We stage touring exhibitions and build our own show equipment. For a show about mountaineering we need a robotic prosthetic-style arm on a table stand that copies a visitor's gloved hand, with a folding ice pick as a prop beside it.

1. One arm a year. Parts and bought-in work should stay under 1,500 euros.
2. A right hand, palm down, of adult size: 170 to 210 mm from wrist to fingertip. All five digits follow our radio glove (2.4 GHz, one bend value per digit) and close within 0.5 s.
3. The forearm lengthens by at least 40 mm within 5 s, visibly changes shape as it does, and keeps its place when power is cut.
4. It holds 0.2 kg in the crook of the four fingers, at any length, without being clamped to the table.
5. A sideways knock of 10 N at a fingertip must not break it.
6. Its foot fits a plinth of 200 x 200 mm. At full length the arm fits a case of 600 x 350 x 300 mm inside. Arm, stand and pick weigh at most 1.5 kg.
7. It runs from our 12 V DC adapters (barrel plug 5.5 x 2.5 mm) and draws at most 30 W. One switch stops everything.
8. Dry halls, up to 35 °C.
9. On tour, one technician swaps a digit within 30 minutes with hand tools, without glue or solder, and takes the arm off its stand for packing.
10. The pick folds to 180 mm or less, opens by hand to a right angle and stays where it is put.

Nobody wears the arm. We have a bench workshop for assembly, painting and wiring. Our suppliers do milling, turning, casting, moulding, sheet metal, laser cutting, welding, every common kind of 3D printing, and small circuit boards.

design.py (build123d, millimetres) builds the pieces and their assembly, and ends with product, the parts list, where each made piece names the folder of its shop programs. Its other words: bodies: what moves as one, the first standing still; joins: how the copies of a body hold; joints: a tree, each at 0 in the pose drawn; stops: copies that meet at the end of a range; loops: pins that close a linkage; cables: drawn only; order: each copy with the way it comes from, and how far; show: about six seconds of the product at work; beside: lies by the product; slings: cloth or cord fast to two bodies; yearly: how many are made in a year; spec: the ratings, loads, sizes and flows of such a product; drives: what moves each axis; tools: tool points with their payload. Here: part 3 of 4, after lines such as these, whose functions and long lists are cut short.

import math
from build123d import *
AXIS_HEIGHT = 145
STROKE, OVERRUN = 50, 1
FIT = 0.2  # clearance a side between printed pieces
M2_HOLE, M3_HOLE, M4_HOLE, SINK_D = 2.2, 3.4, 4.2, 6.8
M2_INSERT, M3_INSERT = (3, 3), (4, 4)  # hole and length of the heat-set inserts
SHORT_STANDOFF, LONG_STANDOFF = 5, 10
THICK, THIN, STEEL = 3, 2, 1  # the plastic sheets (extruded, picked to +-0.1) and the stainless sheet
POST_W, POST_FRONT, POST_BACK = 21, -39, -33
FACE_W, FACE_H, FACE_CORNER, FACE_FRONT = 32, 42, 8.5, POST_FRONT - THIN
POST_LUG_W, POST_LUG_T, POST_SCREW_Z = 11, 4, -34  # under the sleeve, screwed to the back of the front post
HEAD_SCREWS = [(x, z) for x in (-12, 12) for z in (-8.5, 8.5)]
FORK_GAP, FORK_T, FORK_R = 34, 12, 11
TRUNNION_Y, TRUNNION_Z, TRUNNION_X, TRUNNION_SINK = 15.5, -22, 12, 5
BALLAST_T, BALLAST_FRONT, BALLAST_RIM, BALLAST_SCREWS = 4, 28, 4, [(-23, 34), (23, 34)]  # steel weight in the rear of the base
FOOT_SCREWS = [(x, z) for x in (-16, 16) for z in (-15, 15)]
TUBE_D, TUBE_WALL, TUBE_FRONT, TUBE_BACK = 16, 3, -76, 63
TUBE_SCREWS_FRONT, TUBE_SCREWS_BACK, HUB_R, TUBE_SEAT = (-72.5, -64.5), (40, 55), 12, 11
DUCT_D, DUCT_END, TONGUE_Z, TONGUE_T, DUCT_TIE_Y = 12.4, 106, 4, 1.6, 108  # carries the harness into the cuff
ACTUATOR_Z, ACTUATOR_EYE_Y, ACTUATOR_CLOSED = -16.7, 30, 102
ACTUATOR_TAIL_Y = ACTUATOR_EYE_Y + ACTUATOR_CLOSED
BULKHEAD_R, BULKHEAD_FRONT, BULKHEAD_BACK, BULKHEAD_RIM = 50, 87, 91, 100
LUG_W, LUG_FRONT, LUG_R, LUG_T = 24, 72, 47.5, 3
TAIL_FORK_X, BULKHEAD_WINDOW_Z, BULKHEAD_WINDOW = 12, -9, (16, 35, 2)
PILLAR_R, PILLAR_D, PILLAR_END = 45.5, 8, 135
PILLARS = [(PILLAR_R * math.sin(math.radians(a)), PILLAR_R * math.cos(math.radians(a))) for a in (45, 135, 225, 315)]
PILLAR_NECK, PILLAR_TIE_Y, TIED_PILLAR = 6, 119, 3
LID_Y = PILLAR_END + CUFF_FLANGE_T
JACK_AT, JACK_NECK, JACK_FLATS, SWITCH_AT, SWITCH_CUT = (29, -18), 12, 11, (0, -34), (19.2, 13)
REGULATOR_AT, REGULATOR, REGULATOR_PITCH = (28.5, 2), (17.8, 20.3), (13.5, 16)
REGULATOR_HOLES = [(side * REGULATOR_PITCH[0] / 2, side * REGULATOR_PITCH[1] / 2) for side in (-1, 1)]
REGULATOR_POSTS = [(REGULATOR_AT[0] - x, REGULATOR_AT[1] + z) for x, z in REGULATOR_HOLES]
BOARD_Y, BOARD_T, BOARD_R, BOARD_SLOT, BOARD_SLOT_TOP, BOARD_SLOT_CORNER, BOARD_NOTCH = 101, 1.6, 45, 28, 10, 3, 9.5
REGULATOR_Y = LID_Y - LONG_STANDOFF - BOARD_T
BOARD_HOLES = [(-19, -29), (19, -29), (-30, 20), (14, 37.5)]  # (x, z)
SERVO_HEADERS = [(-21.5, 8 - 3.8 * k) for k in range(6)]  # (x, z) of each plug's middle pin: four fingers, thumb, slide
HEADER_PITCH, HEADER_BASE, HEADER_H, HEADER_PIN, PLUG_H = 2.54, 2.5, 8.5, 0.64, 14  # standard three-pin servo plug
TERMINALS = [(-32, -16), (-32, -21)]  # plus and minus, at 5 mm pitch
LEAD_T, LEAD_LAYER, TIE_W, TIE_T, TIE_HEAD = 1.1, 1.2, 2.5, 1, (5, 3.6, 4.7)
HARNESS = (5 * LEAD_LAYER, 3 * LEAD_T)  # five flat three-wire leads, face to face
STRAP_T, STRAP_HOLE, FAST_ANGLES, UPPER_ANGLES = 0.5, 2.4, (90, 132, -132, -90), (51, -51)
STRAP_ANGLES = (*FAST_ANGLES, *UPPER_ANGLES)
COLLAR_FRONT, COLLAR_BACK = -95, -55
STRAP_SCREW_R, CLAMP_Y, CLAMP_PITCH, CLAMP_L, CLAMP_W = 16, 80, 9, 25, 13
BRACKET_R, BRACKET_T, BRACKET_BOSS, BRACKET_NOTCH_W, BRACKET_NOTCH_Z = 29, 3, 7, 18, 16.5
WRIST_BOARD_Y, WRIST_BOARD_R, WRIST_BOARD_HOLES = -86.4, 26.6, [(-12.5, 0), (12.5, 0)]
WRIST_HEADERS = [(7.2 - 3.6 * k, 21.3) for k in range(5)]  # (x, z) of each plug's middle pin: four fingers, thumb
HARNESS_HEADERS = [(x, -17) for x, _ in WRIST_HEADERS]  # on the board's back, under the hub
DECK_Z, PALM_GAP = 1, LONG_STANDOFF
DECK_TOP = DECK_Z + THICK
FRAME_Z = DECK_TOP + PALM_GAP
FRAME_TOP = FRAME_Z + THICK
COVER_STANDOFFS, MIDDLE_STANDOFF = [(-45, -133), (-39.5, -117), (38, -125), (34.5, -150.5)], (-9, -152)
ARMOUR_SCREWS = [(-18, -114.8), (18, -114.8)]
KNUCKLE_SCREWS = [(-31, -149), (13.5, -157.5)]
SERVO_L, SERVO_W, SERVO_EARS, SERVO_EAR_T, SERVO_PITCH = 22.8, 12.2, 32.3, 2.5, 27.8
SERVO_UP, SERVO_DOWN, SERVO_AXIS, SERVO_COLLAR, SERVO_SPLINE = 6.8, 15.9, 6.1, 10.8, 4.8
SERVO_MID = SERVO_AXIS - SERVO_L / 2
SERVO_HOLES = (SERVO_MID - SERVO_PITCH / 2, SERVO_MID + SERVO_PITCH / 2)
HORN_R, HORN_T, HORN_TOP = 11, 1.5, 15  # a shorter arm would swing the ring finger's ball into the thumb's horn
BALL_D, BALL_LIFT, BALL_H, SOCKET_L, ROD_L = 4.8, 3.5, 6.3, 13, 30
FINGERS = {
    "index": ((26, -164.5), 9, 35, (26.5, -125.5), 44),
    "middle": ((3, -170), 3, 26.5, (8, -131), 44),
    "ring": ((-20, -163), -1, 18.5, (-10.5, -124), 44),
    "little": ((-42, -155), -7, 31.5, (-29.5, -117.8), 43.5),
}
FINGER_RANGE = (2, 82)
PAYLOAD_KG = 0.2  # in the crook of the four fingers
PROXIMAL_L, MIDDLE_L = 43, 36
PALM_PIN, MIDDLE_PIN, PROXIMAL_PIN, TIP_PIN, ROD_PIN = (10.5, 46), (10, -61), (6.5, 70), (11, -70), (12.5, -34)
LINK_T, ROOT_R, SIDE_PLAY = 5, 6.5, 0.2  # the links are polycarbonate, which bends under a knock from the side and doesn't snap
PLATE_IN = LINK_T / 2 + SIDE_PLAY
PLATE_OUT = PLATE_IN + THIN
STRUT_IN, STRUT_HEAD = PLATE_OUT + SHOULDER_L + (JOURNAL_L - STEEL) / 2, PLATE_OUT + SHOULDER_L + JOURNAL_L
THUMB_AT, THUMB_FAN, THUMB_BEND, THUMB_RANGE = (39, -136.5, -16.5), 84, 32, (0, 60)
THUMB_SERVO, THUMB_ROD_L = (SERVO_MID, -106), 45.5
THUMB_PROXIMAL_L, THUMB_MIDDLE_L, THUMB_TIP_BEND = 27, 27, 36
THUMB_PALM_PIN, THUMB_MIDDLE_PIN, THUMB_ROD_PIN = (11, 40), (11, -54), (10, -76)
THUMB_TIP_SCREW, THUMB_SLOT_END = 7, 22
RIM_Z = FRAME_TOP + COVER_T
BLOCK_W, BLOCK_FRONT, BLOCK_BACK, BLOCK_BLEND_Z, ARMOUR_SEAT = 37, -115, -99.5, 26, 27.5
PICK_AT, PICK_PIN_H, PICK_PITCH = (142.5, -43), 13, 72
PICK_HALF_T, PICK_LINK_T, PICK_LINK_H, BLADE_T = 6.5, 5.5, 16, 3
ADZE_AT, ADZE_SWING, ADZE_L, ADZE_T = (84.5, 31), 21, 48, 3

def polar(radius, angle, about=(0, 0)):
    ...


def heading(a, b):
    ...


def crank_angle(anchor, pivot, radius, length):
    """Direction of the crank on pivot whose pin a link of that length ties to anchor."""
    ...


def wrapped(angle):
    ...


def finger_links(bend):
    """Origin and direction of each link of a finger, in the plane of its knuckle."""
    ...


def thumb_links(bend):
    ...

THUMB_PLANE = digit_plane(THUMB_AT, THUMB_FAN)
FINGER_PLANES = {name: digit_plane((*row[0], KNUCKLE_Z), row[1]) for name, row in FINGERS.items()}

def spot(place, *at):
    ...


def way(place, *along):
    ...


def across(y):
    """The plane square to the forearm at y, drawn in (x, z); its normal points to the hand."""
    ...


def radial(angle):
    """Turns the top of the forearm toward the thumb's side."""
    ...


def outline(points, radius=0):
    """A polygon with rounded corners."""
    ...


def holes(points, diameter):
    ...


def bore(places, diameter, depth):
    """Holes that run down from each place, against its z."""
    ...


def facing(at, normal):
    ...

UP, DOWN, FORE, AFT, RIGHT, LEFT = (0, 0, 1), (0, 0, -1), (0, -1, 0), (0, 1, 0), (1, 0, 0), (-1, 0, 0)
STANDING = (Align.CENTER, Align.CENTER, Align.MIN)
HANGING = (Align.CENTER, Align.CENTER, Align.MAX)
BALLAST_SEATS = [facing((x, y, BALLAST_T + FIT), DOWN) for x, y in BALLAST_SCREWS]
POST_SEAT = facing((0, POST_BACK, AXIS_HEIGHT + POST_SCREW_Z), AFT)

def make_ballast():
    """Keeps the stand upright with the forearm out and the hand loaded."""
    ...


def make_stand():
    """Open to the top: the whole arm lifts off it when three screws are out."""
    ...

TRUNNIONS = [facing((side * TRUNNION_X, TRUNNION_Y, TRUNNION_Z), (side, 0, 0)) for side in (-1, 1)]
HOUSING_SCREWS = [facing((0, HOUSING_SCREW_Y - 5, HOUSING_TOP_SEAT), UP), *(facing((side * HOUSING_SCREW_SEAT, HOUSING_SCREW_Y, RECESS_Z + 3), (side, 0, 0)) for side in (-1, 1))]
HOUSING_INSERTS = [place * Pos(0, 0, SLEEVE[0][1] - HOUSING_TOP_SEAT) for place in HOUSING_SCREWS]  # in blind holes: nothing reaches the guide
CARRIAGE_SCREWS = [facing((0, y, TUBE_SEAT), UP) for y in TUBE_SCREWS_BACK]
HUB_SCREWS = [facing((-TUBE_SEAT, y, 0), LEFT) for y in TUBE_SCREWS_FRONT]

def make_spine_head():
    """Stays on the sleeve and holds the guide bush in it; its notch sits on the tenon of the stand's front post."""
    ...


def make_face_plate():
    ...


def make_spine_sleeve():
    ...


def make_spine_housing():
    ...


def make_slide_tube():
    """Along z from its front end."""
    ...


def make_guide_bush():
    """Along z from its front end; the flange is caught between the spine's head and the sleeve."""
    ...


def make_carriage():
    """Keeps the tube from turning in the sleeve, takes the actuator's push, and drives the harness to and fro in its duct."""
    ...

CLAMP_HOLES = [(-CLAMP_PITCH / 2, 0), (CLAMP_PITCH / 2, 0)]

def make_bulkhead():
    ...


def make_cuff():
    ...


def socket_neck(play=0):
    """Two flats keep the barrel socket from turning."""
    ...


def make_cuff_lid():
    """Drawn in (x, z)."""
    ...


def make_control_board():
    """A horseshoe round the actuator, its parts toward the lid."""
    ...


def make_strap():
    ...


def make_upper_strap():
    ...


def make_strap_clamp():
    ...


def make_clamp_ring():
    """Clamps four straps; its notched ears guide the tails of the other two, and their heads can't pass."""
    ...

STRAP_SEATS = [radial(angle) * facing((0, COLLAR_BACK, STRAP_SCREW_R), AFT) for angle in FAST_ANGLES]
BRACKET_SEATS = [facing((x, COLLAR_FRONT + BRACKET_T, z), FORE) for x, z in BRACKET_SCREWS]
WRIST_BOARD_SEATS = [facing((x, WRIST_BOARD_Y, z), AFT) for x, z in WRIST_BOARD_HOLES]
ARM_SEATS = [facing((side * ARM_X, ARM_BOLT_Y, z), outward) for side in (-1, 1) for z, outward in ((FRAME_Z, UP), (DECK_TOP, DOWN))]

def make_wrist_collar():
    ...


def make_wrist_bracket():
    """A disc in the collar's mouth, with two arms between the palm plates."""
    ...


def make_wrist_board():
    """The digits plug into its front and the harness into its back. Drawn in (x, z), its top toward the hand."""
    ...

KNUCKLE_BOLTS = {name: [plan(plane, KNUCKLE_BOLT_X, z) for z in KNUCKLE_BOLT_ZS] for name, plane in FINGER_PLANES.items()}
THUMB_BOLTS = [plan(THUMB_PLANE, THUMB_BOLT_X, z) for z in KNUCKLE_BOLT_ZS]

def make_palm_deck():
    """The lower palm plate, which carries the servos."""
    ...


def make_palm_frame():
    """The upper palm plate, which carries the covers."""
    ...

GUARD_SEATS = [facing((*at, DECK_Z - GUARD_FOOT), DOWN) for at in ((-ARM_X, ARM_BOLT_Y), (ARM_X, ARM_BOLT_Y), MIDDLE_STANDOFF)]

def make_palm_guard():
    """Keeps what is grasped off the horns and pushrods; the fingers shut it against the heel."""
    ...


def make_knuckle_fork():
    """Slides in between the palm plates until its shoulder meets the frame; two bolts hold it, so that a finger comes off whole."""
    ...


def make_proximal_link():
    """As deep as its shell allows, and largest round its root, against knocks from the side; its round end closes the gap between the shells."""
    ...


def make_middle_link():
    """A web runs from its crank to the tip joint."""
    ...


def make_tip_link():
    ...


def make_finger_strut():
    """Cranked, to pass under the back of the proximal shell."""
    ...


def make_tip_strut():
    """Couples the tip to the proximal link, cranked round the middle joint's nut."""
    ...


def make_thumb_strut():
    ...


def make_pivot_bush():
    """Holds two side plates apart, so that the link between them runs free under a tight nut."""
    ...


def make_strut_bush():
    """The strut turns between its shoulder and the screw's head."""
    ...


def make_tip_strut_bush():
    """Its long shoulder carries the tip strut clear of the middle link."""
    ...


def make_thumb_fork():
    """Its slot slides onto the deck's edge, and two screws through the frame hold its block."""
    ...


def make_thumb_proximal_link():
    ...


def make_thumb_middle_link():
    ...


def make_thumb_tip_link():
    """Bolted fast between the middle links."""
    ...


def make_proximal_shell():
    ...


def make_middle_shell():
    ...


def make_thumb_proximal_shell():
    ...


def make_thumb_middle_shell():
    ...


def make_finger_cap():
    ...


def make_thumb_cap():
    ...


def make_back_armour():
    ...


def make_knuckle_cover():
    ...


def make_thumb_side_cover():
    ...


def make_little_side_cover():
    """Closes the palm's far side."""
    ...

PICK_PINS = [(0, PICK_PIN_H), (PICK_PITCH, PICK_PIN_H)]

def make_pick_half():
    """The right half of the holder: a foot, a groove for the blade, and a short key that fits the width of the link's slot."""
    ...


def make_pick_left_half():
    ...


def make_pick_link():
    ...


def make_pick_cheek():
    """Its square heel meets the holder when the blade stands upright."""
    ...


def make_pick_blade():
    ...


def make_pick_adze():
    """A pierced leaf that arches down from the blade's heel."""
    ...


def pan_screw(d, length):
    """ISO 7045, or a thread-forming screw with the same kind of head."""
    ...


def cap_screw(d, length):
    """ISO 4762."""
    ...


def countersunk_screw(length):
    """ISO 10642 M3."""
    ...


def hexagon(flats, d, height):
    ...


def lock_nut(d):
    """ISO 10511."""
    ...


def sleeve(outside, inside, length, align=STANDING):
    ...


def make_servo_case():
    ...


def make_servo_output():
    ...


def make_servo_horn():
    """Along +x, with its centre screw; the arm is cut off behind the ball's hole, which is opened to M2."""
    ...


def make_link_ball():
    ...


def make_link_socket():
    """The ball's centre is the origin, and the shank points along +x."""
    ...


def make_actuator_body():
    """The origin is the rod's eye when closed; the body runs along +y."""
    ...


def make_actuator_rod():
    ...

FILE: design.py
def make_servo_header():
    with BuildPart() as header:
        Box(3 * HEADER_PITCH, HEADER_PITCH, HEADER_BASE, align=STANDING)
        with GridLocations(HEADER_PITCH, 0, 3, 1):
            Box(HEADER_PIN, HEADER_PIN, HEADER_H, align=STANDING)
    return header.part


def make_servo_plug():
    """Two bevelled edges show which way round it goes."""
    with BuildPart() as plug:
        with BuildSketch(Plane.XY.offset(HEADER_BASE)) as section:
            Rectangle(7.9, 2.7)
            chamfer(section.vertices().group_by(Axis.Y)[-1], 0.6)
        extrude(amount=PLUG_H)
        with GridLocations(HEADER_PITCH, 0, 3, 1):
            Box(HEADER_PIN, HEADER_PIN, HEADER_H + 1, align=STANDING, mode=Mode.SUBTRACT)
    return plug.part


def make_power_socket():
    with BuildPart() as socket:
        extrude(socket_neck(), -14)
        Cylinder(6.9, 2, align=STANDING)
        bore([Pos(0, 0, 2)], 6.3, 10)
        with Locations((0, 0, -8)):
            Cylinder(1.2, 9, align=STANDING)
        with Locations((0, 0, -14), (0, -4, -14), (0, 4, -14)):  # solder tags: pin, sleeve, and a switch contact that stays unused
            Box(2.2, 0.4, 4.5, align=HANGING)
    return socket.part


def make_power_switch():
    with BuildPart() as switch:
        Box(21, 15, 2, align=STANDING)
        Box(SWITCH_CUT[0] - 0.3, SWITCH_CUT[1] - 0.3, 12.5, align=HANGING)
        extrude(Plane.XZ * outline([(-8.3, 2), (8.3, 2), (8.3, 5), (0, 2.6), (-8.3, 2.4)]), 5.5, both=True)  # rocker
        for side in (-1, 1):  # snap wedges
            extrude(Plane.XZ * outline([(side * 9.4, -THIN), (side * 10.1, -THIN - 0.1), (side * 9.4, -8)]), 2.8, both=True)
        with Locations((0, 0, -12.5), (7, 0, -12.5)):  # tabs
            Box(0.8, 4.8, 7.5, align=HANGING)
    return switch.part


def make_regulator():
    """Its parts face +z, and its four solder pads lie along the -y edge."""
    with BuildPart() as module:
        with BuildSketch():
            Rectangle(*REGULATOR)
            holes(REGULATOR_HOLES, M2_HOLE)
        extrude(amount=BOARD_T)
        with Locations((-3, 3, BOARD_T)):  # choke
            Box(8, 8, 5, align=STANDING)
        with Locations((4.5, -2, BOARD_T)):  # capacitor
            Cylinder(3.15, 6, align=STANDING)
    return module.part


def cable_tie(inside):
    """Drawn tight round that section, its head at the -y end and its tail cut off."""
    with BuildPart() as tie:
        with BuildSketch():
            add(inside)
            offset(amount=TIE_T)
            add(inside, mode=Mode.SUBTRACT)
        extrude(amount=TIE_W / 2, both=True)
        with Locations((0, inside.bounding_box().min.Y, 0)):
            Box(*TIE_HEAD, align=(Align.CENTER, Align.MAX, Align.CENTER))
    return tie.part

def make_cable_tie():
    """Round the carriage's tongue and the harness under it."""
    with BuildSketch() as inside:
        with Locations((0, TONGUE_T)):
            Rectangle(HARNESS[0], HARNESS[1] + TONGUE_T, align=(Align.CENTER, Align.MAX))
    return cable_tie(inside.sketch)


def make_pillar_tie():
    """Round the pillar's neck and the harness beside it."""
    with BuildSketch() as inside:
        Circle(PILLAR_NECK / 2)
        Rectangle(PILLAR_NECK, PILLAR_D / 2 + HARNESS[1], align=(Align.CENTER, Align.MAX))
    return cable_tie(inside.sketch)


# ---------------------------------------------------------------- places of the copies
ARM = Pos(0, 0, AXIS_HEIGHT)
PLACES, BODIES = {}, {"stand": [], "hand": []}
JOINS, JOINTS, LOOPS, DRIVES, SLINGS, TOOLS = [], [], [], [], [], []


def fit(piece, place, body):
    """Gives a copy of the piece its place and its body, and returns its name."""
    PLACES.setdefault(piece, []).append(place)
    name = f"{piece}-{len(PLACES[piece])}"
    BODIES.setdefault(body, []).append(name)
    return name


DECK = fit("Palm deck", ARM * Pos(0, 0, DECK_Z), "hand")


def put(names, direction, travel=25):
    return {"put": names, "from": list(direction), "travel": travel}


def first(*names):
    return {"put": list(names)}


def group(name, steps):
    return {"group": name, "steps": steps}


def driven_in(piece, places, body, travel=25):
    """A step for each screw, nut or insert, along its own axis."""
    return [put([fit(piece, place, body)], way(place, *UP), travel) for place in places]


def bolted(piece, head, grip, body, nut="Lock nut M2", aside=None):
    """A screw whose head bears at that place, and its lock nut behind the grip; aside: the way that the nut is brought in from."""
    screw, seat = driven_in(piece, [head], body, 20), head * Pos(0, 0, -grip) * Rot(180, 0, 0)
    if aside:
        return [*screw, {"put": [fit(nut, seat, body)], "path": [list(way(seat, 0, 0, 5.5)), list(aside)]}]
    return screw + driven_in(nut, [seat], body, 8)


def inserts(size, places, host, body):
    steps = driven_in(f"Insert {size}", places, body, 8)
    JOINS.extend([step["put"][0], host, "press"] for step in steps)  # melted in, and held by their knurl
    return steps


def above(points, z):
    return [ARM * Pos(x, y, z) for x, y in points]


def below(points, z):
    return [place * Rot(180, 0, 0) for place in above(points, z)]


def hinge(name, on, moves, at, axis, angles, posed, driven=False):
    """angles: where the joint stands at the two ends of its travel. The controller stops a servo just inside them."""
    low, high = sorted(angle - posed for angle in angles)
    ends = [math.ceil(low), math.floor(high)] if driven else [math.floor(10 * low) / 10, math.ceil(10 * high) / 10]
    JOINTS.append({"name": name, "type": "hinge", "on": on, "moves": moves, "at": list(at), "axis": list(axis), "range": ends})


class Digit:
    """The plates and pivots of a finger or the thumb. side: where the heads and the first strut lie, along Z."""

    def __init__(self, name, plane, links, bend, limits, side):
        self.name, self.plane, self.links, self.bend, self.limits, self.side = name, ARM * plane, links, bend, limits, side
        self.toward, self.away = way(self.plane, 0, 0, side), way(self.plane, 0, 0, -side)

    def body(self, link):
        return f"{self.name} {link}" if link else "hand"

    def on(self, link, bend=None):
        at, angle = self.links(self.bend if bend is None else bend)[link] if link else ((0, 0), 0)
        return self.plane * Location((*at, 0), angle)

    def flat(self, piece, link, near, far, at=Pos()):
        """A flat piece that lies between those two distances from the middle, toward the heads."""
        return fit(piece, self.on(link) * at * Pos(0, 0, min(self.side * near, self.side * far)), self.body(link))

    def face(self, link, at, level, outward=1, bend=None):
        return self.on(link, bend) * Pos(*at, self.side * level) * Rot(0 if self.side * outward > 0 else 180, 0, 0)

    def bush(self, piece, link, at, level, outward=1):
        """A bush that stands on the face at that level."""
        return fit(piece, self.face(link, at, level, outward), self.body(link))

    def spacers(self, *pins):
        return [self.bush("Pivot bush", link, at, -PLATE_IN) for link, at in pins]

    def centre_link(self, piece, link):
        return self.flat(piece, link, -LINK_T / 2, LINK_T / 2)

    def forked(self, fork, pin, direction):
        """The fork goes over the first link, with a bush in the link's eye and one between its own ears."""
        root, ear = self.spacers((None, (0, 0)), pin)
        return [put([root], self.toward), put([fork], way(self.plane, *direction)), put([ear], way(self.plane, *polar(1, heading((0, 0), pin[1])), 0), 10)]

    def pivot(self, link, at):
        """The screw and its lock nut are drawn tight on the bush between the side plates."""
        return bolted("Screw M2x12", self.face(link, at, PLATE_OUT), 2 * PLATE_OUT, self.body(link))

    def pinned_strut(self, piece, pins):
        """The strut outside the near plates, on a bush at each of the two pins."""
        steps = [put([self.bush("Strut bush", link, at, PLATE_OUT) for link, at in pins], self.toward), put([self.flat(piece, "strut", STRUT_IN, STRUT_IN + STEEL)], self.toward)]
        return steps + [step for link, at in pins for step in bolted("Screw M2x14", self.face(link, at, STRUT_HEAD), STRUT_HEAD + PLATE_OUT, self.body(link))]

    def joint(self, title, on, link):
        turned = [(self.links(bend)[on][1] if on else 0) - self.links(bend)[link][1] for bend in (*self.limits, self.bend)]
        hinge(f"{self.name} {title}", self.body(on), self.body(link), self.on(link).position, way(self.plane, *DOWN), turned[:2], turned[2])

    def loop(self, strut_link, link, pin):
        LOOPS.append({"between": [self.body(strut_link), self.body(link)], "at": list(spot(self.on(link), *polar(*pin), 0)), "axis": list(self.toward)})

    def shell(self, piece, link, plates, direction=(0, 1, 0), at=Pos()):
        name = fit(piece, self.on(link) * at, self.body(link))
        JOINS.extend([name, plate, "glue"] for plate in plates)
        return put([name], way(self.on(link) * at, *direction))

    def drive(self, servo, rod_pin, length):
        """The servo with its horn, and the pushrod with a ball link at each end. Returns the names of the servo's two pieces and the steps for the rod."""
        horn_body, rod_body = self.body("horn"), self.body("pushrod")
        lug = lambda bend: self.face("proximal", polar(*rod_pin), -LINK_T / 2, -1, bend)

        def horn_angle(bend):
            ball = spot(servo.inverse() * lug(bend), 0, 0, BALL_LIFT)
            reach = math.sqrt(length**2 - (ball.Z - HORN_TOP - BALL_LIFT) ** 2)
            return crank_angle((ball.X, ball.Y), (0, 0), HORN_R, reach)

        posed = horn_angle(self.bend)
        horn = servo * Rot(0, 0, posed)
        seats = [horn * Pos(HORN_R, 0, HORN_TOP), lug(self.bend)]
        centres = [spot(seat, 0, 0, BALL_LIFT) for seat in seats]
        along = (centres[1] - centres[0]).normalized()
        case, output, arm = fit("Servo", servo, "hand"), fit("Servo output", horn, horn_body), fit("Servo horn", horn, horn_body)
        rod_steps = [first(fit("Pushrod", facing((centres[0] + centres[1] + along * ROD_L) / 2, along), rod_body))]
        for seat, centre, outward, body in zip(seats, centres, (-along, along), (horn_body, self.body("proximal"))):
            axis = way(seat, *UP)
            socket = Plane(centre, x_dir=-outward, z_dir=axis - outward * axis.dot(outward)).location
            rod_steps += [put([fit("Jam nut M2", socket * facing((SOCKET_L, 0, 0), RIGHT), rod_body)], outward, 12),
                          put([fit("Link socket", socket, rod_body), fit("Link ball", seat, body)], outward, 12)]
        hinge(self.name, "hand", horn_body, servo.position, way(servo, *UP), [posed + wrapped(horn_angle(bend) - posed) for bend in self.limits], posed, driven=True)
        DRIVES.append({"joint": self.name, "by": [case, output], "rated": 0.06, "peak": 0.18, "speed": 600})
        JOINTS.append({"name": f"{self.name} link", "type": "ball", "on": horn_body, "moves": rod_body, "at": list(centres[0]), "axis": list(way(servo, *UP)),
                       "range": {"tilt": [-25, 25], "lean": [-25, 25], "turn": [-90, 90]}})
        LOOPS.append({"between": [rod_body, self.body("proximal")], "type": "ball", "at": list(centres[1])})
        return [case, output], [
            group(rod_body, [*rod_steps, put([arm], UP, 10), *bolted("Screw M2x12", seats[0] * Pos(0, 0, BALL_H), BALL_H + HORN_T, horn_body)]),
            put([f"@{rod_body}"], DOWN, 30),
            *bolted("Screw M2x14", seats[1] * Pos(0, 0, BALL_H), BALL_H + LINK_T, self.body("proximal"))]


def finger(name):
    """The steps that seat a finger's servo, and those that build the finger, bolt it into the palm and link it to the servo."""
    _, _, bend, (x, y), length = FINGERS[name]
    digit = Digit(name, FINGER_PLANES[name], finger_links, bend, FINGER_RANGE, -1)
    fork, proximal, tip = fit("Knuckle fork", digit.plane, "hand"), digit.centre_link("Proximal link", "proximal"), digit.centre_link("Tip link", "tip")
    sides = [digit.flat("Middle link", "middle", way_out * PLATE_IN, way_out * PLATE_OUT) for way_out in (-1, 1)]
    pivots, pins = [(None, (0, 0)), ("middle", (0, 0)), ("middle", (MIDDLE_L, 0))], [(None, polar(*PALM_PIN)), ("middle", polar(*MIDDLE_PIN))]
    tip_pins = [("proximal", polar(*PROXIMAL_PIN, (PROXIMAL_L, 0))), ("tip", polar(*TIP_PIN))]
    steps = [first(sides[0]), put(digit.spacers(*pivots[1:], pins[1]), digit.toward), put([proximal, tip], digit.toward),
             *(step for (link, at), host in zip(tip_pins, (proximal, tip)) for step in inserts("M2", [digit.face(link, at, -LINK_T / 2, -1)], host, digit.body(link))),
             put(sides[1:], digit.toward), *digit.forked(fork, pins[0], LEFT),
             *(step for pivot in pivots for step in digit.pivot(*pivot)), *digit.pinned_strut("Finger strut", pins),
             put([digit.bush("Tip strut bush", link, at, -LINK_T / 2, -1) for link, at in tip_pins], digit.away),
             put([digit.flat("Tip strut", "tip strut", -STRUT_IN, -STRUT_IN - STEEL)], digit.away)]
    for link, at in tip_pins:
        steps += driven_in("Black screw M2x8", [digit.face(link, at, -STRUT_HEAD, -1)], digit.body(link))
    for title, on, link in (("knuckle", None, "proximal"), ("middle joint", "proximal", "middle"), ("tip joint", "middle", "tip"), ("strut pin", None, "strut"), ("tip strut pin", "proximal", "tip strut")):
        digit.joint(title, on, link)
    digit.loop("strut", "middle", MIDDLE_PIN)
    digit.loop("tip strut", "tip", TIP_PIN)
    TOOLS.append({"on": sides[0], "at": list(spot(digit.on("middle"), MIDDLE_L / 2, -7, 0)), "payload_kg": PAYLOAD_KG / len(FINGERS)})
    servo = ARM * Plane((x, y, DECK_TOP + SERVO_EAR_T), x_dir=AFT, z_dir=DOWN).location
    unit, rod = digit.drive(servo, ROD_PIN, length)
    seating = [put(unit, UP, 40), *(step for along in SERVO_HOLES for step in bolted("Screw M2x10", servo * Pos(along, 0, 0) * Rot(180, 0, 0), SERVO_EAR_T + THICK, "hand"))]
    steps += [digit.shell("Proximal shell", "proximal", [proximal]), digit.shell("Middle shell", "middle", sides), digit.shell("Finger cap", "tip", [tip], RIGHT)]
    bolts = [step for seat in below(KNUCKLE_BOLTS[name], DECK_Z) for step in bolted("Screw M2x20", seat, FRAME_TOP - DECK_Z, "hand")]
    return seating, [group(name, steps), put([f"@{name}"], way(digit.plane, *RIGHT), 40), *bolts, *rod]


def thumb():
    digit = Digit("thumb", THUMB_PLANE, thumb_links, THUMB_BEND, THUMB_RANGE, 1)
    bent = Location((THUMB_MIDDLE_L, 0, 0), -THUMB_TIP_BEND)
    fork, proximal, tip = fit("Thumb fork", digit.plane, "hand"), digit.centre_link("Thumb proximal link", "proximal"), digit.flat("Thumb tip link", "middle", -PLATE_IN, PLATE_IN, bent)
    sides = [digit.flat("Thumb middle link", "middle", way_out * PLATE_IN, way_out * PLATE_OUT) for way_out in (-1, 1)]
    pivots, pins = [(None, (0, 0)), ("middle", (0, 0))], [(None, polar(*THUMB_PALM_PIN)), ("middle", polar(*THUMB_MIDDLE_PIN))]
    tip_screws = [("middle", (x, 0)) for x in (THUMB_MIDDLE_L - THUMB_TIP_SCREW, THUMB_MIDDLE_L)]
    steps = [first(sides[0]), put([*digit.spacers(pivots[1], pins[1]), tip], digit.toward), put([proximal], digit.toward), put(sides[1:], digit.toward),
             *digit.forked(fork, pins[0], (0, 1, 0)), *inserts("M2", above(THUMB_BOLTS, FRAME_Z), fork, "hand"),
             *(step for pivot in (*pivots, *tip_screws) for step in digit.pivot(*pivot)), *digit.pinned_strut("Thumb strut", pins)]
    for title, on, link in (("base", None, "proximal"), ("tip joint", "proximal", "middle"), ("strut pin", None, "strut")):
        digit.joint(title, on, link)
    digit.loop("strut", "middle", THUMB_MIDDLE_PIN)
    servo = ARM * Plane((*THUMB_SERVO, DECK_Z), x_dir=LEFT, z_dir=DOWN).location
    unit, rod = digit.drive(servo, THUMB_ROD_PIN, THUMB_ROD_L)
    seating = [put(unit, AFT), *(step for along in SERVO_HOLES for step in bolted("Screw M2x10", servo * Pos(along, 0, SERVO_EAR_T) * Rot(0, 0, 30), SERVO_EAR_T + THICK, "hand"))]
    steps += [digit.shell("Thumb proximal shell", "proximal", [proximal]), digit.shell("Thumb middle shell", "middle", sides), digit.shell("Thumb cap", "middle", [tip], RIGHT, bent)]
    return seating, [group("thumb", steps), put(["@thumb"], way(digit.plane, *RIGHT), 60), *driven_in("Screw M2x6", above(THUMB_BOLTS, FRAME_TOP), "hand"), *rod]


def palm():
    servos, digits = zip(*map(finger, FINGERS), thumb())
    return [
        first(DECK),
        *(step for steps in servos for step in steps),
        *driven_in("Standoff M2x10", above(COVER_STANDOFFS, DECK_TOP), "hand"), *driven_in("Screw M2x6", below(COVER_STANDOFFS, DECK_Z), "hand"),
        group("frame", [
            first(fit("Palm frame", ARM * Pos(0, 0, FRAME_Z), "hand")),
            *driven_in("Standoff M2x10", below([MIDDLE_STANDOFF], FRAME_Z), "hand"), *driven_in("Screw M2x6", above([MIDDLE_STANDOFF], FRAME_TOP), "hand"),
            *driven_in("Standoff M2x5", above(ARMOUR_SCREWS, FRAME_TOP), "hand"), *driven_in("Screw M2x5", below(ARMOUR_SCREWS, FRAME_Z), "hand")]),
        put(["@frame"], UP, 40),
        *(step for steps in digits for step in steps),
        put([fit("Thumb side cover", ARM, "hand"), fit("Little side cover", ARM, "hand")], UP, 40), *driven_in("Screw M2x8", above(COVER_STANDOFFS, RIM_Z), "hand"),
        put([fit("Knuckle cover", ARM, "hand")], UP), *driven_in("Forming screw 2.2x9.5", below(KNUCKLE_SCREWS, FRAME_Z), "hand")]


def rear(points, y):
    return [ARM * facing((x, y, z), AFT) for x, z in points]


def toward_lid(x, y, z):
    return ARM * Plane((x, y, z), x_dir=LEFT, z_dir=AFT).location


def header_seats():
    return [toward_lid(x, BOARD_Y + BOARD_T, z) for x, z in SERVO_HEADERS]


def wrist_header_seats():
    return [ARM * Plane((x, WRIST_BOARD_Y, z), x_dir=UP, z_dir=FORE).location for x, z in WRIST_HEADERS]


def harness_header_seats():
    return [ARM * Plane((x, WRIST_BOARD_Y + BOARD_T, z), x_dir=UP, z_dir=AFT).location for x, z in HARNESS_HEADERS]


def tied(piece, place, host, body):
    tie = fit(piece, ARM * place, body)
    JOINS.append([tie, host, "tie"])
    return {"put": [tie], "in_place": "tied"}


def spine():
    sleeve_copy, housing, bulkhead = (fit(piece, ARM, "stand") for piece in ("Spine sleeve", "Spine housing", "Bulkhead"))
    eye = ARM * Pos(0, ACTUATOR_EYE_Y, ACTUATOR_Z)
    actuator = [fit("Linear servo", eye, "stand"), fit("Linear servo rod", eye, "hand")]
    DRIVES.append({"joint": "slide", "by": actuator, "rated": 17, "peak": 42, "speed": 13})
    JOINTS.append({"name": "slide", "type": "slide", "on": "stand", "moves": "hand", "at": list(ARM.position), "axis": list(FORE), "range": [0, STROKE]})
    board, headers = fit("Control board", toward_lid(0, BOARD_Y, 0), "stand"), [fit("Servo header", seat, "stand") for seat in header_seats()]
    JOINS.extend([header, board, "solder"] for header in headers)
    bush = fit("Guide bush", ARM * facing((0, FACE_FRONT, 0), AFT), "stand")
    return [
        first(sleeve_copy),
        *inserts("M3", [ARM * place for place in (*TRUNNIONS, *(facing((x, POST_BACK, z), FORE) for x, z in HEAD_SCREWS))], sleeve_copy, "stand"),
        *inserts("M2", [ARM * place for place in HOUSING_INSERTS], sleeve_copy, "stand"), put([bush], FORE),
        put([fit("Spine head", ARM * across(POST_BACK).location, "stand")], FORE), put([fit("Face plate", ARM * across(POST_FRONT).location, "stand")], FORE),
        *driven_in("Cap screw M3x12", [ARM * facing((x, FACE_FRONT, z), FORE) for x, z in HEAD_SCREWS], "stand"),
        group("slide", [
            first(fit("Carriage", ARM, "hand")), put([fit("Slide tube", ARM * Pos(0, TUBE_FRONT, 0) * Rot(-90, 0, 0), "hand")], FORE, 50),
            *driven_in("Countersunk screw M3x6", [ARM * place for place in CARRIAGE_SCREWS], "hand"),
            put(actuator, DOWN), put([fit("Dowel 4x14", eye * facing((-7, 0, 0), RIGHT), "hand")], RIGHT)]),
        put(["@slide"], AFT, 160),
        group("housing", [first(housing), *inserts("M3", rear(FOOT_SCREWS, BULKHEAD_FRONT), housing, "stand")]),
        put(["@housing"], AFT, 140), *driven_in("Screw M2x5", [ARM * place for place in HOUSING_SCREWS], "stand"),
        group("bulkhead", [first(bulkhead), *inserts("M3", rear(PILLARS, PILLAR_END) + rear(BOARD_HOLES, BOARD_Y), bulkhead, "stand")]),
        put(["@bulkhead"], AFT, 80), *driven_in("Screw M3x8", rear(FOOT_SCREWS, BULKHEAD_BACK), "stand"),
        group("board", [first(board), put(headers, AFT, 10)]), put(["@board"], AFT, 50), *driven_in("Screw M3x6", rear(BOARD_HOLES, BOARD_Y + BOARD_T), "stand"),
        *driven_in("Cap screw M4x30", [ARM * facing((TAIL_FORK_X, ACTUATOR_TAIL_Y, ACTUATOR_Z), RIGHT)], "stand", 32),
        *driven_in("Lock nut M4", [ARM * facing((-TAIL_FORK_X, ACTUATOR_TAIL_Y, ACTUATOR_Z), LEFT)], "stand", 8)]


def on_stand():
    """The arm is built whole and lowered onto the stand."""
    gap, stand = FORK_GAP / 2 - TRUNNION_X, fit("Stand", Pos(), "stand")
    return [
        first(stand), *inserts("M3", [*BALLAST_SEATS, POST_SEAT], stand, "stand"), put([fit("Ballast", Pos(0, 0, FIT), "stand")], DOWN),
        *driven_in("Countersunk screw M3x8", [seat * Pos(0, 0, BALLAST_T) for seat in BALLAST_SEATS], "stand"),
        group("arm", [*spine(), *wrist(), *closing()]), put(["@arm"], UP, 140),
        {"put": [fit("Trunnion spacer", ARM * place, "stand") for place in TRUNNIONS], "path": [[0, 0, -60], [0, 180, 0]]},
        *driven_in("Cap screw M3x16", [ARM * place * Pos(0, 0, gap + FORK_T - TRUNNION_SINK) for place in TRUNNIONS], "stand"),
        *driven_in("Cap screw M3x8", [POST_SEAT * Pos(0, 0, POST_LUG_T)], "stand", 12)]


def wrist():
    collar, bracket = fit("Wrist collar", ARM, "hand"), fit("Wrist bracket", ARM, "hand")
    straps = [fit("Upper strap" if angle in UPPER_ANGLES else "Strap", ARM * radial(angle), "stand") for angle in STRAP_ANGLES]
    SLINGS.extend([strap, "stand", "hand"] for strap in straps)
    board = fit("Wrist board", ARM * across(WRIST_BOARD_Y + BOARD_T).location, "hand")
    front, back = ([fit("Servo header", seat, "hand") for seat in seats] for seats in (wrist_header_seats(), harness_header_seats()))
    JOINS.extend([header, board, "solder"] for header in front + back)
    steps = [
        group("wrist", [
            first(collar), *inserts("M2", [ARM * seat for seat in STRAP_SEATS], collar, "hand"), *inserts("M3", [ARM * seat for seat in BRACKET_SEATS], collar, "hand"),
            *(put([strap], AFT, 40) for strap in straps), put([fit("Clamp ring", ARM * across(COLLAR_BACK + STRAP_T + THIN).location, "hand")], AFT, 160),
            *driven_in("Screw M2x6", [ARM * seat * Pos(0, 0, STRAP_T + THIN) for seat in STRAP_SEATS], "hand")]),
        put(["@wrist"], FORE, 200), *driven_in("Countersunk screw M3x6", [ARM * place for place in HUB_SCREWS], "hand", 35),
        group("bracket", [  # the harness comes out of the open collar and is plugged in before the bracket shuts it
            first(bracket), *inserts("M3", [ARM * seat for seat in ARM_SEATS], bracket, "hand"), *inserts("M2", [ARM * seat for seat in WRIST_BOARD_SEATS], bracket, "hand"),
            group("wrist board", [first(board), put(front, FORE, 10), put(back, AFT, 10)]), put(["@wrist board"], AFT),
            *driven_in("Screw M2x5", [ARM * seat * Pos(0, 0, BOARD_T) for seat in WRIST_BOARD_SEATS], "hand"),
            put([fit("Servo plug", seat, "hand") for seat in harness_header_seats()], AFT, 10)]),
        put(["@bracket"], FORE, 35), *driven_in("Screw M3x6", [ARM * seat * Pos(0, 0, BRACKET_T) for seat in BRACKET_SEATS], "hand")]
    for angle in STRAP_ANGLES:
        pad = ARM * radial(angle) * Pos(0, CLAMP_Y, LUG_R + STRAP_T)
        steps += driven_in("Strap clamp", [pad], "stand")
        for x, _ in CLAMP_HOLES:
            steps += bolted("Screw M2x10", pad * Pos(x, 0, THIN), THIN + STRAP_T + LUG_T, "stand", aside=way(pad, 0, -15, 0))
    return steps


def closing():
    lid, switch = fit("Cuff lid", ARM * across(LID_Y + THIN).location, "stand"), fit("Power switch", toward_lid(SWITCH_AT[0], LID_Y + THIN, SWITCH_AT[1]), "stand")
    socket = toward_lid(JACK_AT[0], LID_Y + THIN, JACK_AT[1])
    pillar = PILLARS[TIED_PILLAR]
    JOINS.append([switch, lid, "snap"])
    return [
        group("hand", palm()), put(["@hand"], FORE, 40),
        *driven_in("Screw M3x6", [ARM * seat * Pos(0, 0, THICK) for seat in ARM_SEATS[::2]], "hand"),
        put([fit("Palm guard", ARM, "hand")], DOWN, 30),
        *driven_in("Screw M3x8", [ARM * seat for seat in GUARD_SEATS[:2]], "hand", 35), *driven_in("Screw M2x8", [ARM * GUARD_SEATS[2]], "hand"),
        put([fit("Servo plug", seat, "hand") for seat in wrist_header_seats()], FORE, 10),
        put([fit("Back armour", ARM, "hand")], UP), *driven_in("Screw M2x8", [ARM * Pos(x, y, ARMOUR_SEAT) for x, y in ARMOUR_SCREWS], "hand"),
        put([fit("Servo plug", seat, "stand") for seat in header_seats()], AFT, 10),
        tied("Cable tie", across(DUCT_TIE_Y).location * Pos(0, TONGUE_Z), "Carriage-1", "hand"),
        tied("Pillar cable tie", across(PILLAR_TIE_Y).location * Location(pillar, heading((0, 0), pillar) - 90), "Bulkhead-1", "stand"),
        put([fit("Cuff", ARM, "stand")], AFT, 70),
        group("lid", [
            first(lid), put([switch, fit("Power socket", socket, "stand")], AFT), *driven_in("Power socket nut", [socket * Pos(0, 0, -THIN) * Rot(180, 0, 0)], "stand"),
            *driven_in("Standoff M2x10", [place * Rot(180, 0, 0) for place in rear(REGULATOR_POSTS, LID_Y)], "stand"), *driven_in("Screw M2x6", rear(REGULATOR_POSTS, LID_Y + THIN), "stand"),
            put([fit("Regulator", toward_lid(REGULATOR_AT[0], REGULATOR_Y, REGULATOR_AT[1]), "stand")], FORE),
            *driven_in("Screw M2x6", [place * Rot(180, 0, 0) for place in rear(REGULATOR_POSTS, REGULATOR_Y)], "stand")]),
        put(["@lid"], AFT, 70), *driven_in("Screw M3x8", rear(PILLARS, LID_Y + THIN), "stand")]


def pick():
    plane = Plane((*PICK_AT, 0), x_dir=AFT, z_dir=RIGHT).location
    level = lambda z, at=(0, 0): plane * Pos(*at, z)
    outside = PICK_HALF_T + PICK_LINK_T
    halves = [fit("Pick half", plane, "stand"), fit("Pick left half", plane, "stand")]
    links = [fit("Pick link", level(z), "stand") for z in (PICK_HALF_T, -outside)]
    pin = fit("Dowel 3x26", level(-13, PICK_PINS[0]), "stand")
    blade = fit("Pick blade", level(-BLADE_T / 2), "pick blade")
    cheeks = [fit("Pick cheek", level(z), "pick blade") for z in (BLADE_T / 2, -PICK_HALF_T)]
    adze = fit("Pick adze", Location(spot(plane, *ADZE_AT, 0), 90 - ADZE_SWING), "pick blade")
    JOINS.extend([[*halves, "glue"], *([*pair, "glue"] for pair in zip(links, halves)), *([pin, piece, "glue"] for piece in (*links, *halves)),
                  *([piece, blade, "glue"] for piece in (*cheeks, adze))])
    JOINTS.append({"name": "pick", "type": "hinge", "on": "stand", "moves": "pick blade", "at": list(spot(plane, *PICK_PINS[1], 0)), "axis": list(LEFT), "range": [0, 90],
                   "holds_by": [links[0], cheeks[0]], "lifted": True})  # it is unfolded in the hand
    pivot = level(outside, PICK_PINS[1])
    return [
        first(halves[0]), put(halves[1:], LEFT), group("pick head", [first(blade), put(cheeks[:1], RIGHT), put(cheeks[1:], LEFT), put([adze], UP)]), put(["@pick head"], UP, 40),
        put(links[:1], RIGHT), put(links[1:], LEFT), put([pin], RIGHT, 30),
        *driven_in("Cap screw M3x30", [pivot], "stand", 40), *driven_in("Lock nut M3", [pivot * Pos(0, 0, -2 * outside) * Rot(180, 0, 0)], "stand", 10)]


ORDER = [*on_stand(), group("pick", pick()), put(["@pick"], UP, 60)]


def copies(piece, shape):
    return [place * shape for place in PLACES[piece]]


if __name__ == "__main__":
    assembly = Compound(children=[
        *copies("Stand", make_stand()),  # Stand
        *copies("Ballast", make_ballast()),  # Ballast
        *copies("Spine head", make_spine_head()),  # Spine head
        *copies("Face plate", make_face_plate()),  # Face plate
        *copies("Spine sleeve", make_spine_sleeve()),  # Spine sleeve
        *copies("Spine housing", make_spine_housing()),  # Spine housing
        *copies("Bulkhead", make_bulkhead()),  # Bulkhead
        *copies("Guide bush", make_guide_bush()),  # Guide bush
        *copies("Slide tube", make_slide_tube()),  # Slide tube
        *copies("Carriage", make_carriage()),  # Carriage
        *copies("Cuff", make_cuff()),  # Cuff
        *copies("Cuff lid", make_cuff_lid()),  # Cuff lid
        *copies("Control board", make_control_board()),  # Control board
        *copies("Strap", make_strap()),  # Strap
        *copies("Upper strap", make_upper_strap()),  # Upper strap
        *copies("Strap clamp", make_strap_clamp()),  # Strap clamp
        *copies("Clamp ring", make_clamp_ring()),  # Clamp ring
        *copies("Wrist collar", make_wrist_collar()),  # Wrist collar
        *copies("Wrist bracket", make_wrist_bracket()),  # Wrist bracket
        *copies("Wrist board", make_wrist_board()),  # Wrist board
        *copies("Palm deck", make_palm_deck()),  # Palm deck
        *copies("Palm frame", make_palm_frame()),  # Palm frame
        *copies("Palm guard", make_palm_guard()),  # Palm guard
        *copies("Knuckle fork", make_knuckle_fork()),  # Knuckle fork
        *copies("Proximal link", make_proximal_link()),  # Proximal link
        *copies("Middle link", make_middle_link()),  # Middle link
        *copies("Tip link", make_tip_link()),  # Tip link
        *copies("Finger strut", make_finger_strut()),  # Finger strut
        *copies("Tip strut", make_tip_strut()),  # Tip strut
        *copies("Pivot bush", make_pivot_bush()),  # Pivot bush
        *copies("Strut bush", make_strut_bush()),  # Strut bush
        *copies("Tip strut bush", make_tip_strut_bush()),  # Tip strut bush
        *copies("Thumb fork", make_thumb_fork()),  # Thumb fork
        *copies("Thumb proximal link", make_thumb_proximal_link()),  # Thumb proximal link
        *copies("Thumb middle link", make_thumb_middle_link()),  # Thumb middle link
        *copies("Thumb tip link", make_thumb_tip_link()),  # Thumb tip link
        *copies("Thumb strut", make_thumb_strut()),  # Thumb strut
        *copies("Proximal shell", make_proximal_shell()),  # Proximal shell
        *copies("Middle shell", make_middle_shell()),  # Middle shell
        *copies("Finger cap", make_finger_cap()),  # Finger cap
        *copies("Thumb proximal shell", make_thumb_proximal_shell()),  # Thumb proximal shell
        *copies("Thumb middle shell", make_thumb_middle_shell()),  # Thumb middle shell
        *copies("Thumb cap", make_thumb_cap()),  # Thumb cap
        *copies("Back armour", make_back_armour()),  # Back armour
        *copies("Knuckle cover", make_knuckle_cover()),  # Knuckle cover
        *copies("Thumb side cover", make_thumb_side_cover()),  # Thumb side cover
        *copies("Little side cover", make_little_side_cover()),  # Little side cover
        *copies("Pick half", make_pick_half()),  # Pick half
        *copies("Pick left half", make_pick_left_half()),  # Pick left half
        *copies("Pick link", make_pick_link()),  # Pick link
        *copies("Pick cheek", make_pick_cheek()),  # Pick cheek
        *copies("Pick blade", make_pick_blade()),  # Pick blade
        *copies("Pick adze", make_pick_adze()),  # Pick adze
        *copies("Servo", make_servo_case()),  # Servo
        *copies("Servo output", make_servo_output()),  # Servo output
        *copies("Servo horn", make_servo_horn()),  # Servo horn
        *copies("Link ball", make_link_ball()),  # Link ball
        *copies("Link socket", make_link_socket()),  # Link socket
        *copies("Pushrod", sleeve(2, 0, ROD_L, HANGING)),  # Pushrod
        *copies("Linear servo", make_actuator_body()),  # Linear servo
        *copies("Linear servo rod", make_actuator_rod()),  # Linear servo rod
        *copies("Servo header", make_servo_header()),  # Servo header

        *copies("Servo plug", make_servo_plug()),  # Servo plug
        *copies("Power socket", make_power_socket()),  # Power socket
        *copies("Power socket nut", hexagon(14, 12, 4.3)),  # Power socket nut
        *copies("Power switch", make_power_switch()),  # Power switch
        *copies("Regulator", make_regulator()),  # Regulator
        *copies("Standoff M2x5", hexagon(4, 2, SHORT_STANDOFF)),  # Standoff M2x5
        *copies("Standoff M2x10", hexagon(4, 2, LONG_STANDOFF)),  # Standoff M2x10
        *copies("Cable tie", make_cable_tie()),  # Cable tie
        *copies("Pillar cable tie", make_pillar_tie()),  # Pillar cable tie
        *copies("Trunnion spacer", sleeve(6, 3.2, FORK_GAP / 2 - TRUNNION_X)),  # Trunnion spacer
        *copies("Insert M2", sleeve(M2_INSERT[0], 2, M2_INSERT[1], HANGING)),  # Insert M2
        *copies("Insert M3", sleeve(M3_INSERT[0], 3, M3_INSERT[1], HANGING)),  # Insert M3
        *copies("Screw M2x5", pan_screw(2, 5)),  # Screw M2x5
        *copies("Screw M2x6", pan_screw(2, 6)),  # Screw M2x6
        *copies("Screw M2x8", pan_screw(2, 8)),  # Screw M2x8
        *copies("Screw M2x10", pan_screw(2, 10)),  # Screw M2x10
        *copies("Screw M2x12", pan_screw(2, 12)),  # Screw M2x12
        *copies("Black screw M2x8", pan_screw(2, 8)),  # Black screw M2x8
        *copies("Screw M2x14", pan_screw(2, 14)),  # Screw M2x14
        *copies("Screw M2x20", pan_screw(2, 20)),  # Screw M2x20
        *copies("Screw M3x6", pan_screw(3, 6)),  # Screw M3x6
        *copies("Screw M3x8", pan_screw(3, 8)),  # Screw M3x8
        *copies("Forming screw 2.2x9.5", pan_screw(2.2, 9.5)),  # Forming screw 2.2x9.5
        *copies("Countersunk screw M3x6", countersunk_screw(6)),  # Countersunk screw M3x6
        *copies("Countersunk screw M3x8", countersunk_screw(8)),  # Countersunk screw M3x8
        *copies("Cap screw M3x8", cap_screw(3, 8)),  # Cap screw M3x8
        *copies("Cap screw M3x12", cap_screw(3, 12)),  # Cap screw M3x12
        *copies("Cap screw M3x16", cap_screw(3, 16)),  # Cap screw M3x16
        *copies("Cap screw M3x30", cap_screw(3, 30)),  # Cap screw M3x30
        *copies("Cap screw M4x30", cap_screw(4, 30)),  # Cap screw M4x30
        *copies("Jam nut M2", hexagon(4, 2, 1)),  # Jam nut M2
        *copies("Lock nut M2", lock_nut(2)),  # Lock nut M2
        *copies("Lock nut M3", lock_nut(3)),  # Lock nut M3
        *copies("Lock nut M4", lock_nut(4)),  # Lock nut M4
        *copies("Dowel 4x14", sleeve(4, 0, 14)),  # Dowel 4x14
        *copies("Dowel 3x26", sleeve(3, 0, 26)),  # Dowel 3x26
    ])


# ---------------------------------------------------------------- product
def made(folder, material, finish, **more):
    return {"folder": folder, "material": material, "finish": finish, **more}


def thread(d, pitch, start, end, male=False):
    return {"male": male, "d": d, "pitch": pitch, "from": start, "to": end}


def standoff(length):
    return {"bought": f"hexagon standoff M2 x {length}, female-female, 4 across flats, brass", "material": "brass", "finish": "brass", "grams": length / 10,
            "threads": [thread(2, 0.4, [0, 0, 0], [0, 0, length])]}


GLOSS, SATIN, SILVER, BLUE_GREY, BLACK = "#141414 paint", "#2b2b2d paint", "#a9adb0 paint", "#56636e plastic", "black plastic"
SERVO = "MG90S micro servo with horn and lead, metal gears, 4.8 to 6 V 0.8 A, 0.18 N m"
LINEAR_SERVO = "micro linear actuator with servo input, 5 to 6 V 0.5 A, stroke 50, 42 N, 13 mm/s, self-locking, end limits"
BALL_LINK = "ball link M2, 4.8 ball, nylon socket"
SERVO_CONNECTOR = "servo connector, three poles at 2.54, header and crimped plug, 3 A"  # the plug comes on the lead and is held by its contacts
POWER_SOCKET = "DC-099 barrel socket 5.5 x 2.5 with three tags, M12 x 1 neck with flats, 5 A"
STEP_DOWN = "step-down regulator module, 7 to 28 V in, 5.5 V 5 A out, proof against a reversed supply, overload and heat"
TIE = {"bought": "nylon tie strap, 2.5 wide and 100 long, self-locking", "material": "pa66", "finish": BLACK, "grams": 0.25}


def wire(d, colour, points, start, end):
    """Through points (body, place); start and end are its directions there."""
    places = [place for _, place in points]
    bends = [((b - a).normalized() + (c - b).normalized()).normalized() for a, b, c in zip(places, places[1:], places[2:])]
    return {"d": d, "finish": f"{colour} plastic", "through": [[body, list(place), list(along)] for (body, place), along in zip(points, [start, *bends, end])]}


def route(body, *points):
    return [(body, spot(ARM, *at)) for at in points]


def carried(places, wide):
    """The direction across a flat lead at each of its points, as it bends without twisting."""
    across_lead = [Vector(wide)]
    for before, after in zip(places, [*places[2:], places[-1]]):
        along = (after - before).normalized()
        across_lead.append((across_lead[-1] - along * across_lead[-1].dot(along)).normalized())
    return across_lead


def flat_lead(points, spreads, start, end):
    """Ground, supply and signal side by side; spreads: from the middle core to the signal core, at each point."""
    return [wire(LEAD_T, colour, [(body, place + spread * side) for (body, place), spread in zip(points, spreads)], start, end)
            for side, colour in ((-1, "brown"), (0, "red"), (1, "orange"))]


def servo_lead(points, start, wide, pins, end):
    """From a servo to its plug, at the last point; pins: from the plug's middle pin to the signal's."""
    spreads = [spread * LEAD_T for spread in carried([place for _, place in points], wide)]
    turned = math.copysign(1, spreads[-2].dot(Vector(pins)))
    return flat_lead(points, [*(spread * turned for spread in spreads[:-1]), Vector(pins) * HEADER_PITCH], start, end)


def digit_lead(k, way_out, start, wide):
    x, z = WRIST_HEADERS[k]
    return servo_lead(route("hand", *way_out, (x, WRIST_PLUG_Y, z)), start, wide, UP, AFT)


def finger_lead(k, x, y):
    exit_point = (x, y + SERVO_AXIS, DECK_TOP + SERVO_EAR_T + SERVO_DOWN - LEAD_EXIT)
    return digit_lead(k, [exit_point, *LEAD_WAYS[k]], AFT, RIGHT)


def wrist_loop(k):
    """Two half turns, from its plug under the hub past the collar's floor and round the hub's face into the tube: slack to draw the bracket out by."""
    (x, z), side, lane = HARNESS_HEADERS[k], *((1, k) if k < 3 else (-1, len(HARNESS_HEADERS) - 1 - k))
    beside = side * (HUB_R + 4 + 1.8 * lane)
    turns = [(x, beside, HARNESS_PLUG_Y, 4.4 + 1.4 * lane), (beside, LEAD_LAYER * (2 - k), TUBE_FRONT, -5.2 - LEAD_LAYER * lane)]
    course = [((start + end + (start - end) * aside) / 2, y + depth * out) for start, end, y, depth in turns for aside, out in (polar(1, angle) for angle in range(0, 181, 45))]
    return route("hand", *((*at, z * low) for at, (low, _) in zip(course, WRIST_LOOP)))


def harness_lead(k):
    """From the wrist board through the tube and the duct, round the loop in the cuff, and past the pillar's tie to the control board."""
    points = route("hand", *HARNESS_IN_SLIDE) + route("stand", *HARNESS_IN_CUFF)
    places = [place for _, place in points]
    wides = carried(places, UP)
    alongs = [Vector(AFT), *((after - before).normalized() for before, after in zip(places, places[2:])), Vector(AFT)]
    layered = [(body, place + along.cross(wide).normalized() * LEAD_LAYER * (2 - k)) for (body, place), along, wide in zip(points, alongs, wides)]
    (x, z), over = SERVO_HEADERS[k], PLUG_Y + 9 + 1.5 * k
    to_plug = route("stand", (x - 3.5, over, 19), (x, over - 1.5, z + 4.5), (x, PLUG_Y, z))
    spreads = [*(Vector(UP) * pitch for _, pitch in WRIST_LOOP), *(wide * LEAD_T for wide in wides), *(Vector(RIGHT) * pitch for pitch in (LEAD_T, LEAD_T, HEADER_PITCH))]
    return flat_lead(wrist_loop(k) + layered + to_plug, spreads, AFT, FORE)


LEAD_EXIT, SUPPLY_D, TERMINAL_Y = 4, 1.8, BOARD_Y + BOARD_T + 4
PLUG_Y, WRIST_PLUG_Y = BOARD_Y + BOARD_T + HEADER_BASE + PLUG_H, WRIST_BOARD_Y - HEADER_BASE - PLUG_H
HARNESS_PLUG_Y = WRIST_BOARD_Y + BOARD_T + HEADER_BASE + PLUG_H
LEAD_WAYS = [[(24.5, -113, 19.2), (19, -110, 20.2), (11, -109, 21.2)], [(7, -118, 19.5), (4, -110, 21.2)], [(-8.5, -113.5, 19.4), (-2, -109.5, 21)],
             [(-26.2, -107.4, 19.8), (-18.2, -109.6, 22), (-11.6, -111.6, 22)]]  # over the palm frame
THUMB_LEAD = [(SERVO_MID - SERVO_AXIS, THUMB_SERVO[1], DECK_Z + SERVO_DOWN - LEAD_EXIT), (-15.4, -106, 16.2), (-13.8, -108.8, 21), (-10, -108.2, 22.4)]
AT_PILLAR = tuple(value * (1 - (PILLAR_D + HARNESS[1]) / 2 / PILLAR_R) for value in PILLARS[TIED_PILLAR])
WRIST_LOOP = [(1, HEADER_PITCH), (0.99, 2.3), (0.95, 1.8), (0.88, 1.4), (0.79, 1.3), (0.52, 1.3), (0.38, 1.3), (0.19, 1.3), (0.03, LEAD_LAYER)]  # share of the plug's depth under the axis, pitch of the cores
HARNESS_IN_SLIDE = [(0, TUBE_FRONT, 0), (0, TUBE_FRONT + 4, 0), (0, TUBE_FRONT + 10, 0), (0, DUCT_END - 25, 0), *((0, DUCT_TIE_Y + y, TONGUE_Z - HARNESS[1] / 2) for y in (-8, -2, 2, 6))]
HARNESS_IN_CUFF = [(3, 124, 5), (12, 130, 15), (21, 125, 28), (15, 117, 38), (-2, 112, 41), (-15, 107.5, 39), (-23.5, 107.5, 33), (-27.5, 112, 28.7),
                   *((AT_PILLAR[0], PILLAR_TIE_Y + y, AT_PILLAR[1]) for y in (-2, 2)), (-27.5, 125, 26.5)]
TAG_Y, TAB_Y = LID_Y + THIN - 18.5, LID_Y + THIN - 20
PLUS_IN, MINUS_IN = ((x - 4, TERMINAL_Y, z) for x, z in TERMINALS)
OUT_PLUS, OUT_MINUS, IN_MINUS, IN_PLUS = ((REGULATOR_AT[0] - 7 + 3 * k, REGULATOR_Y, REGULATOR_AT[1] - 8.5) for k in range(4))
# Supply: 12 V, 3 A from a plug-in adapter, through the barrel socket and the rocker switch (the stop: it cuts all drives) to the regulator.
# Rail: 5.5 V, 5 A from the regulator to terminal J1. Each drive has its own 1 A resettable fuse (F1 to F6) and a shunt in its return (R1 to R6).
# Five digit servos, 0.8 A each at stall, with their own drivers and potentiometers: flat three-wire leads to the wrist board, and on through
# the harness to headers J2 to J6; pulses from D2 to D6, current read on A5 to A1.
# Linear servo, 0.5 A, with its own driver, potentiometer and end limits: flat three-wire lead to header J7; pulses from D7, current on A0.
# A digit that draws more than its rated current has met something: the controller backs its set point off until it holds at the rated torque.
# Arduino Nano behind its own fuse and a diode, so that USB can't feed the drives; the 2.4 GHz radio that hears the glove is on its 3.3 V pin.
# The harness is five servo leads with a plug at each end. They are pushed through duct and tube from the cuff, one plug at a time, and plugged into
# the wrist board in front of the open collar. The loop between the two ties in the cuff pays out the stroke.
# The regulator's two output wires lie in loops, so that the lid can be held aside to reach their terminal.
CABLES = [
    *(core for k, row in enumerate(FINGERS.values()) for core in finger_lead(k, *row[3])),
    *digit_lead(4, THUMB_LEAD, LEFT, FORE),
    *(core for k in range(len(WRIST_HEADERS)) for core in harness_lead(k)),
    *servo_lead(route("stand", (-2, 122, ACTUATOR_Z + 10), (-7.5, 123, -2), (-14.5, 126, -4.5), (-20, 124.5, -9), (SERVO_HEADERS[5][0], PLUG_Y, SERVO_HEADERS[5][1])), UP, RIGHT, RIGHT, FORE),
    wire(SUPPLY_D, "red", route("stand", (JACK_AT[0], TAG_Y, JACK_AT[1]), (23, 113.5, -22), (7, 112, -31), (SWITCH_AT[0], TAB_Y, SWITCH_AT[1])), FORE, AFT),
    wire(SUPPLY_D, "red", route("stand", (SWITCH_AT[0] - 7, TAB_Y, SWITCH_AT[1]), (1, 109, -35), (20, 108.5, -26), (32, 110, -15), IN_PLUS), FORE, AFT),
    wire(SUPPLY_D, "black", route("stand", (JACK_AT[0], TAG_Y, JACK_AT[1] - 4), (28.5, 115, -15), IN_MINUS), FORE, AFT),
    wire(SUPPLY_D, "red", route("stand", OUT_PLUS, (19, 119, -13), (17, 118, -29), (12, 120, -42), (-4, 121, -45), (-19, 123, -37), (-31, 124, -22), (-41, 123, -8), (-44, 115, -2), (-44, 108, -9.5), PLUS_IN), FORE, RIGHT),
    wire(SUPPLY_D, "black", route("stand", OUT_MINUS, (22, 119, -13), (20, 119, -29), (14, 117, -42), (-4, 118, -45), (-19, 120, -37), (-30, 121, -22), (-38, 121, -11), (-42, 114, -8), (-43, 108, -15.5), MINUS_IN), FORE, RIGHT),
]
OPEN, SHUT = ({joint["name"]: joint["range"][end] for joint in JOINTS if joint["name"] in (*FINGERS, "thumb")} for end in (0, 1))
# The thumb opposes the forefinger and the middle finger. Up to 28 degrees of its bend they pass it into a full fist, and up to 50 of theirs
# it passes them. Beyond both the tips pinch, and the controller lets neither go on once they meet.
FIST, PINCH = {**SHUT, "thumb": -6}, {**OPEN, "index": 24, "thumb": 0}
SHOW = [
    {"move": {**OPEN, "slide": 20}, "seconds": 1.6},
    {"move": {**FIST, "slide": 35}, "seconds": 1.2},
    {"move": {"index": OPEN["index"], "middle": OPEN["middle"], "slide": STROKE}, "seconds": 1.2},
    {"move": {**OPEN, "thumb": SHUT["thumb"], "slide": 35}, "seconds": 1.2},
    {"move": {**PINCH, "slide": 20}, "seconds": 1.2},
    {"move": {**dict.fromkeys(OPEN, 0), "slide": 0}, "seconds": 1.6},
]

product = {
    "name": "3516 prosthetic arm",
    "yearly": 1,
    "pieces": {
        "Stand": made("stand", "PLA", BLUE_GREY),
        "Ballast": made("ballast", "mild steel S235", "zinc steel"),
        "Spine head": made("spine_head", "PLA", BLUE_GREY),
        "Face plate": made("face_plate", "acrylic", BLACK),
        "Spine sleeve": made("spine_sleeve", "PA12", "#4a4a48 plastic"),
        "Spine housing": made("spine_housing", "PA12", BLACK),
        "Bulkhead": made("bulkhead", "PA12", BLACK),
        "Guide bush": made("guide_bush", "acetal (POM)", BLACK),
        "Slide tube": made("slide_tube", "aluminium 6061-T6", "aluminium"),
        "Carriage": made("carriage", "PA12", BLACK),
        "Cuff": made("cuff", "resin", SILVER),
        "Cuff lid": made("cuff_lid", "acrylic", BLACK),
        "Control board": made("control_board", "FR4", "green plastic"),
        "Strap": made("strap", "PP", "#c3ccd0 plastic", flexible=True),
        "Upper strap": made("upper_strap", "PP", "#c3ccd0 plastic", flexible=True),
        "Strap clamp": made("strap_clamp", "acrylic", BLACK),
        "Clamp ring": made("clamp_ring", "acrylic", BLACK),
        "Wrist collar": made("wrist_collar", "PA12", GLOSS),
        "Wrist bracket": made("wrist_bracket", "PA12", BLACK),
        "Wrist board": made("wrist_board", "FR4", "green plastic"),
        "Palm deck": made("palm_deck", "acrylic", BLACK),
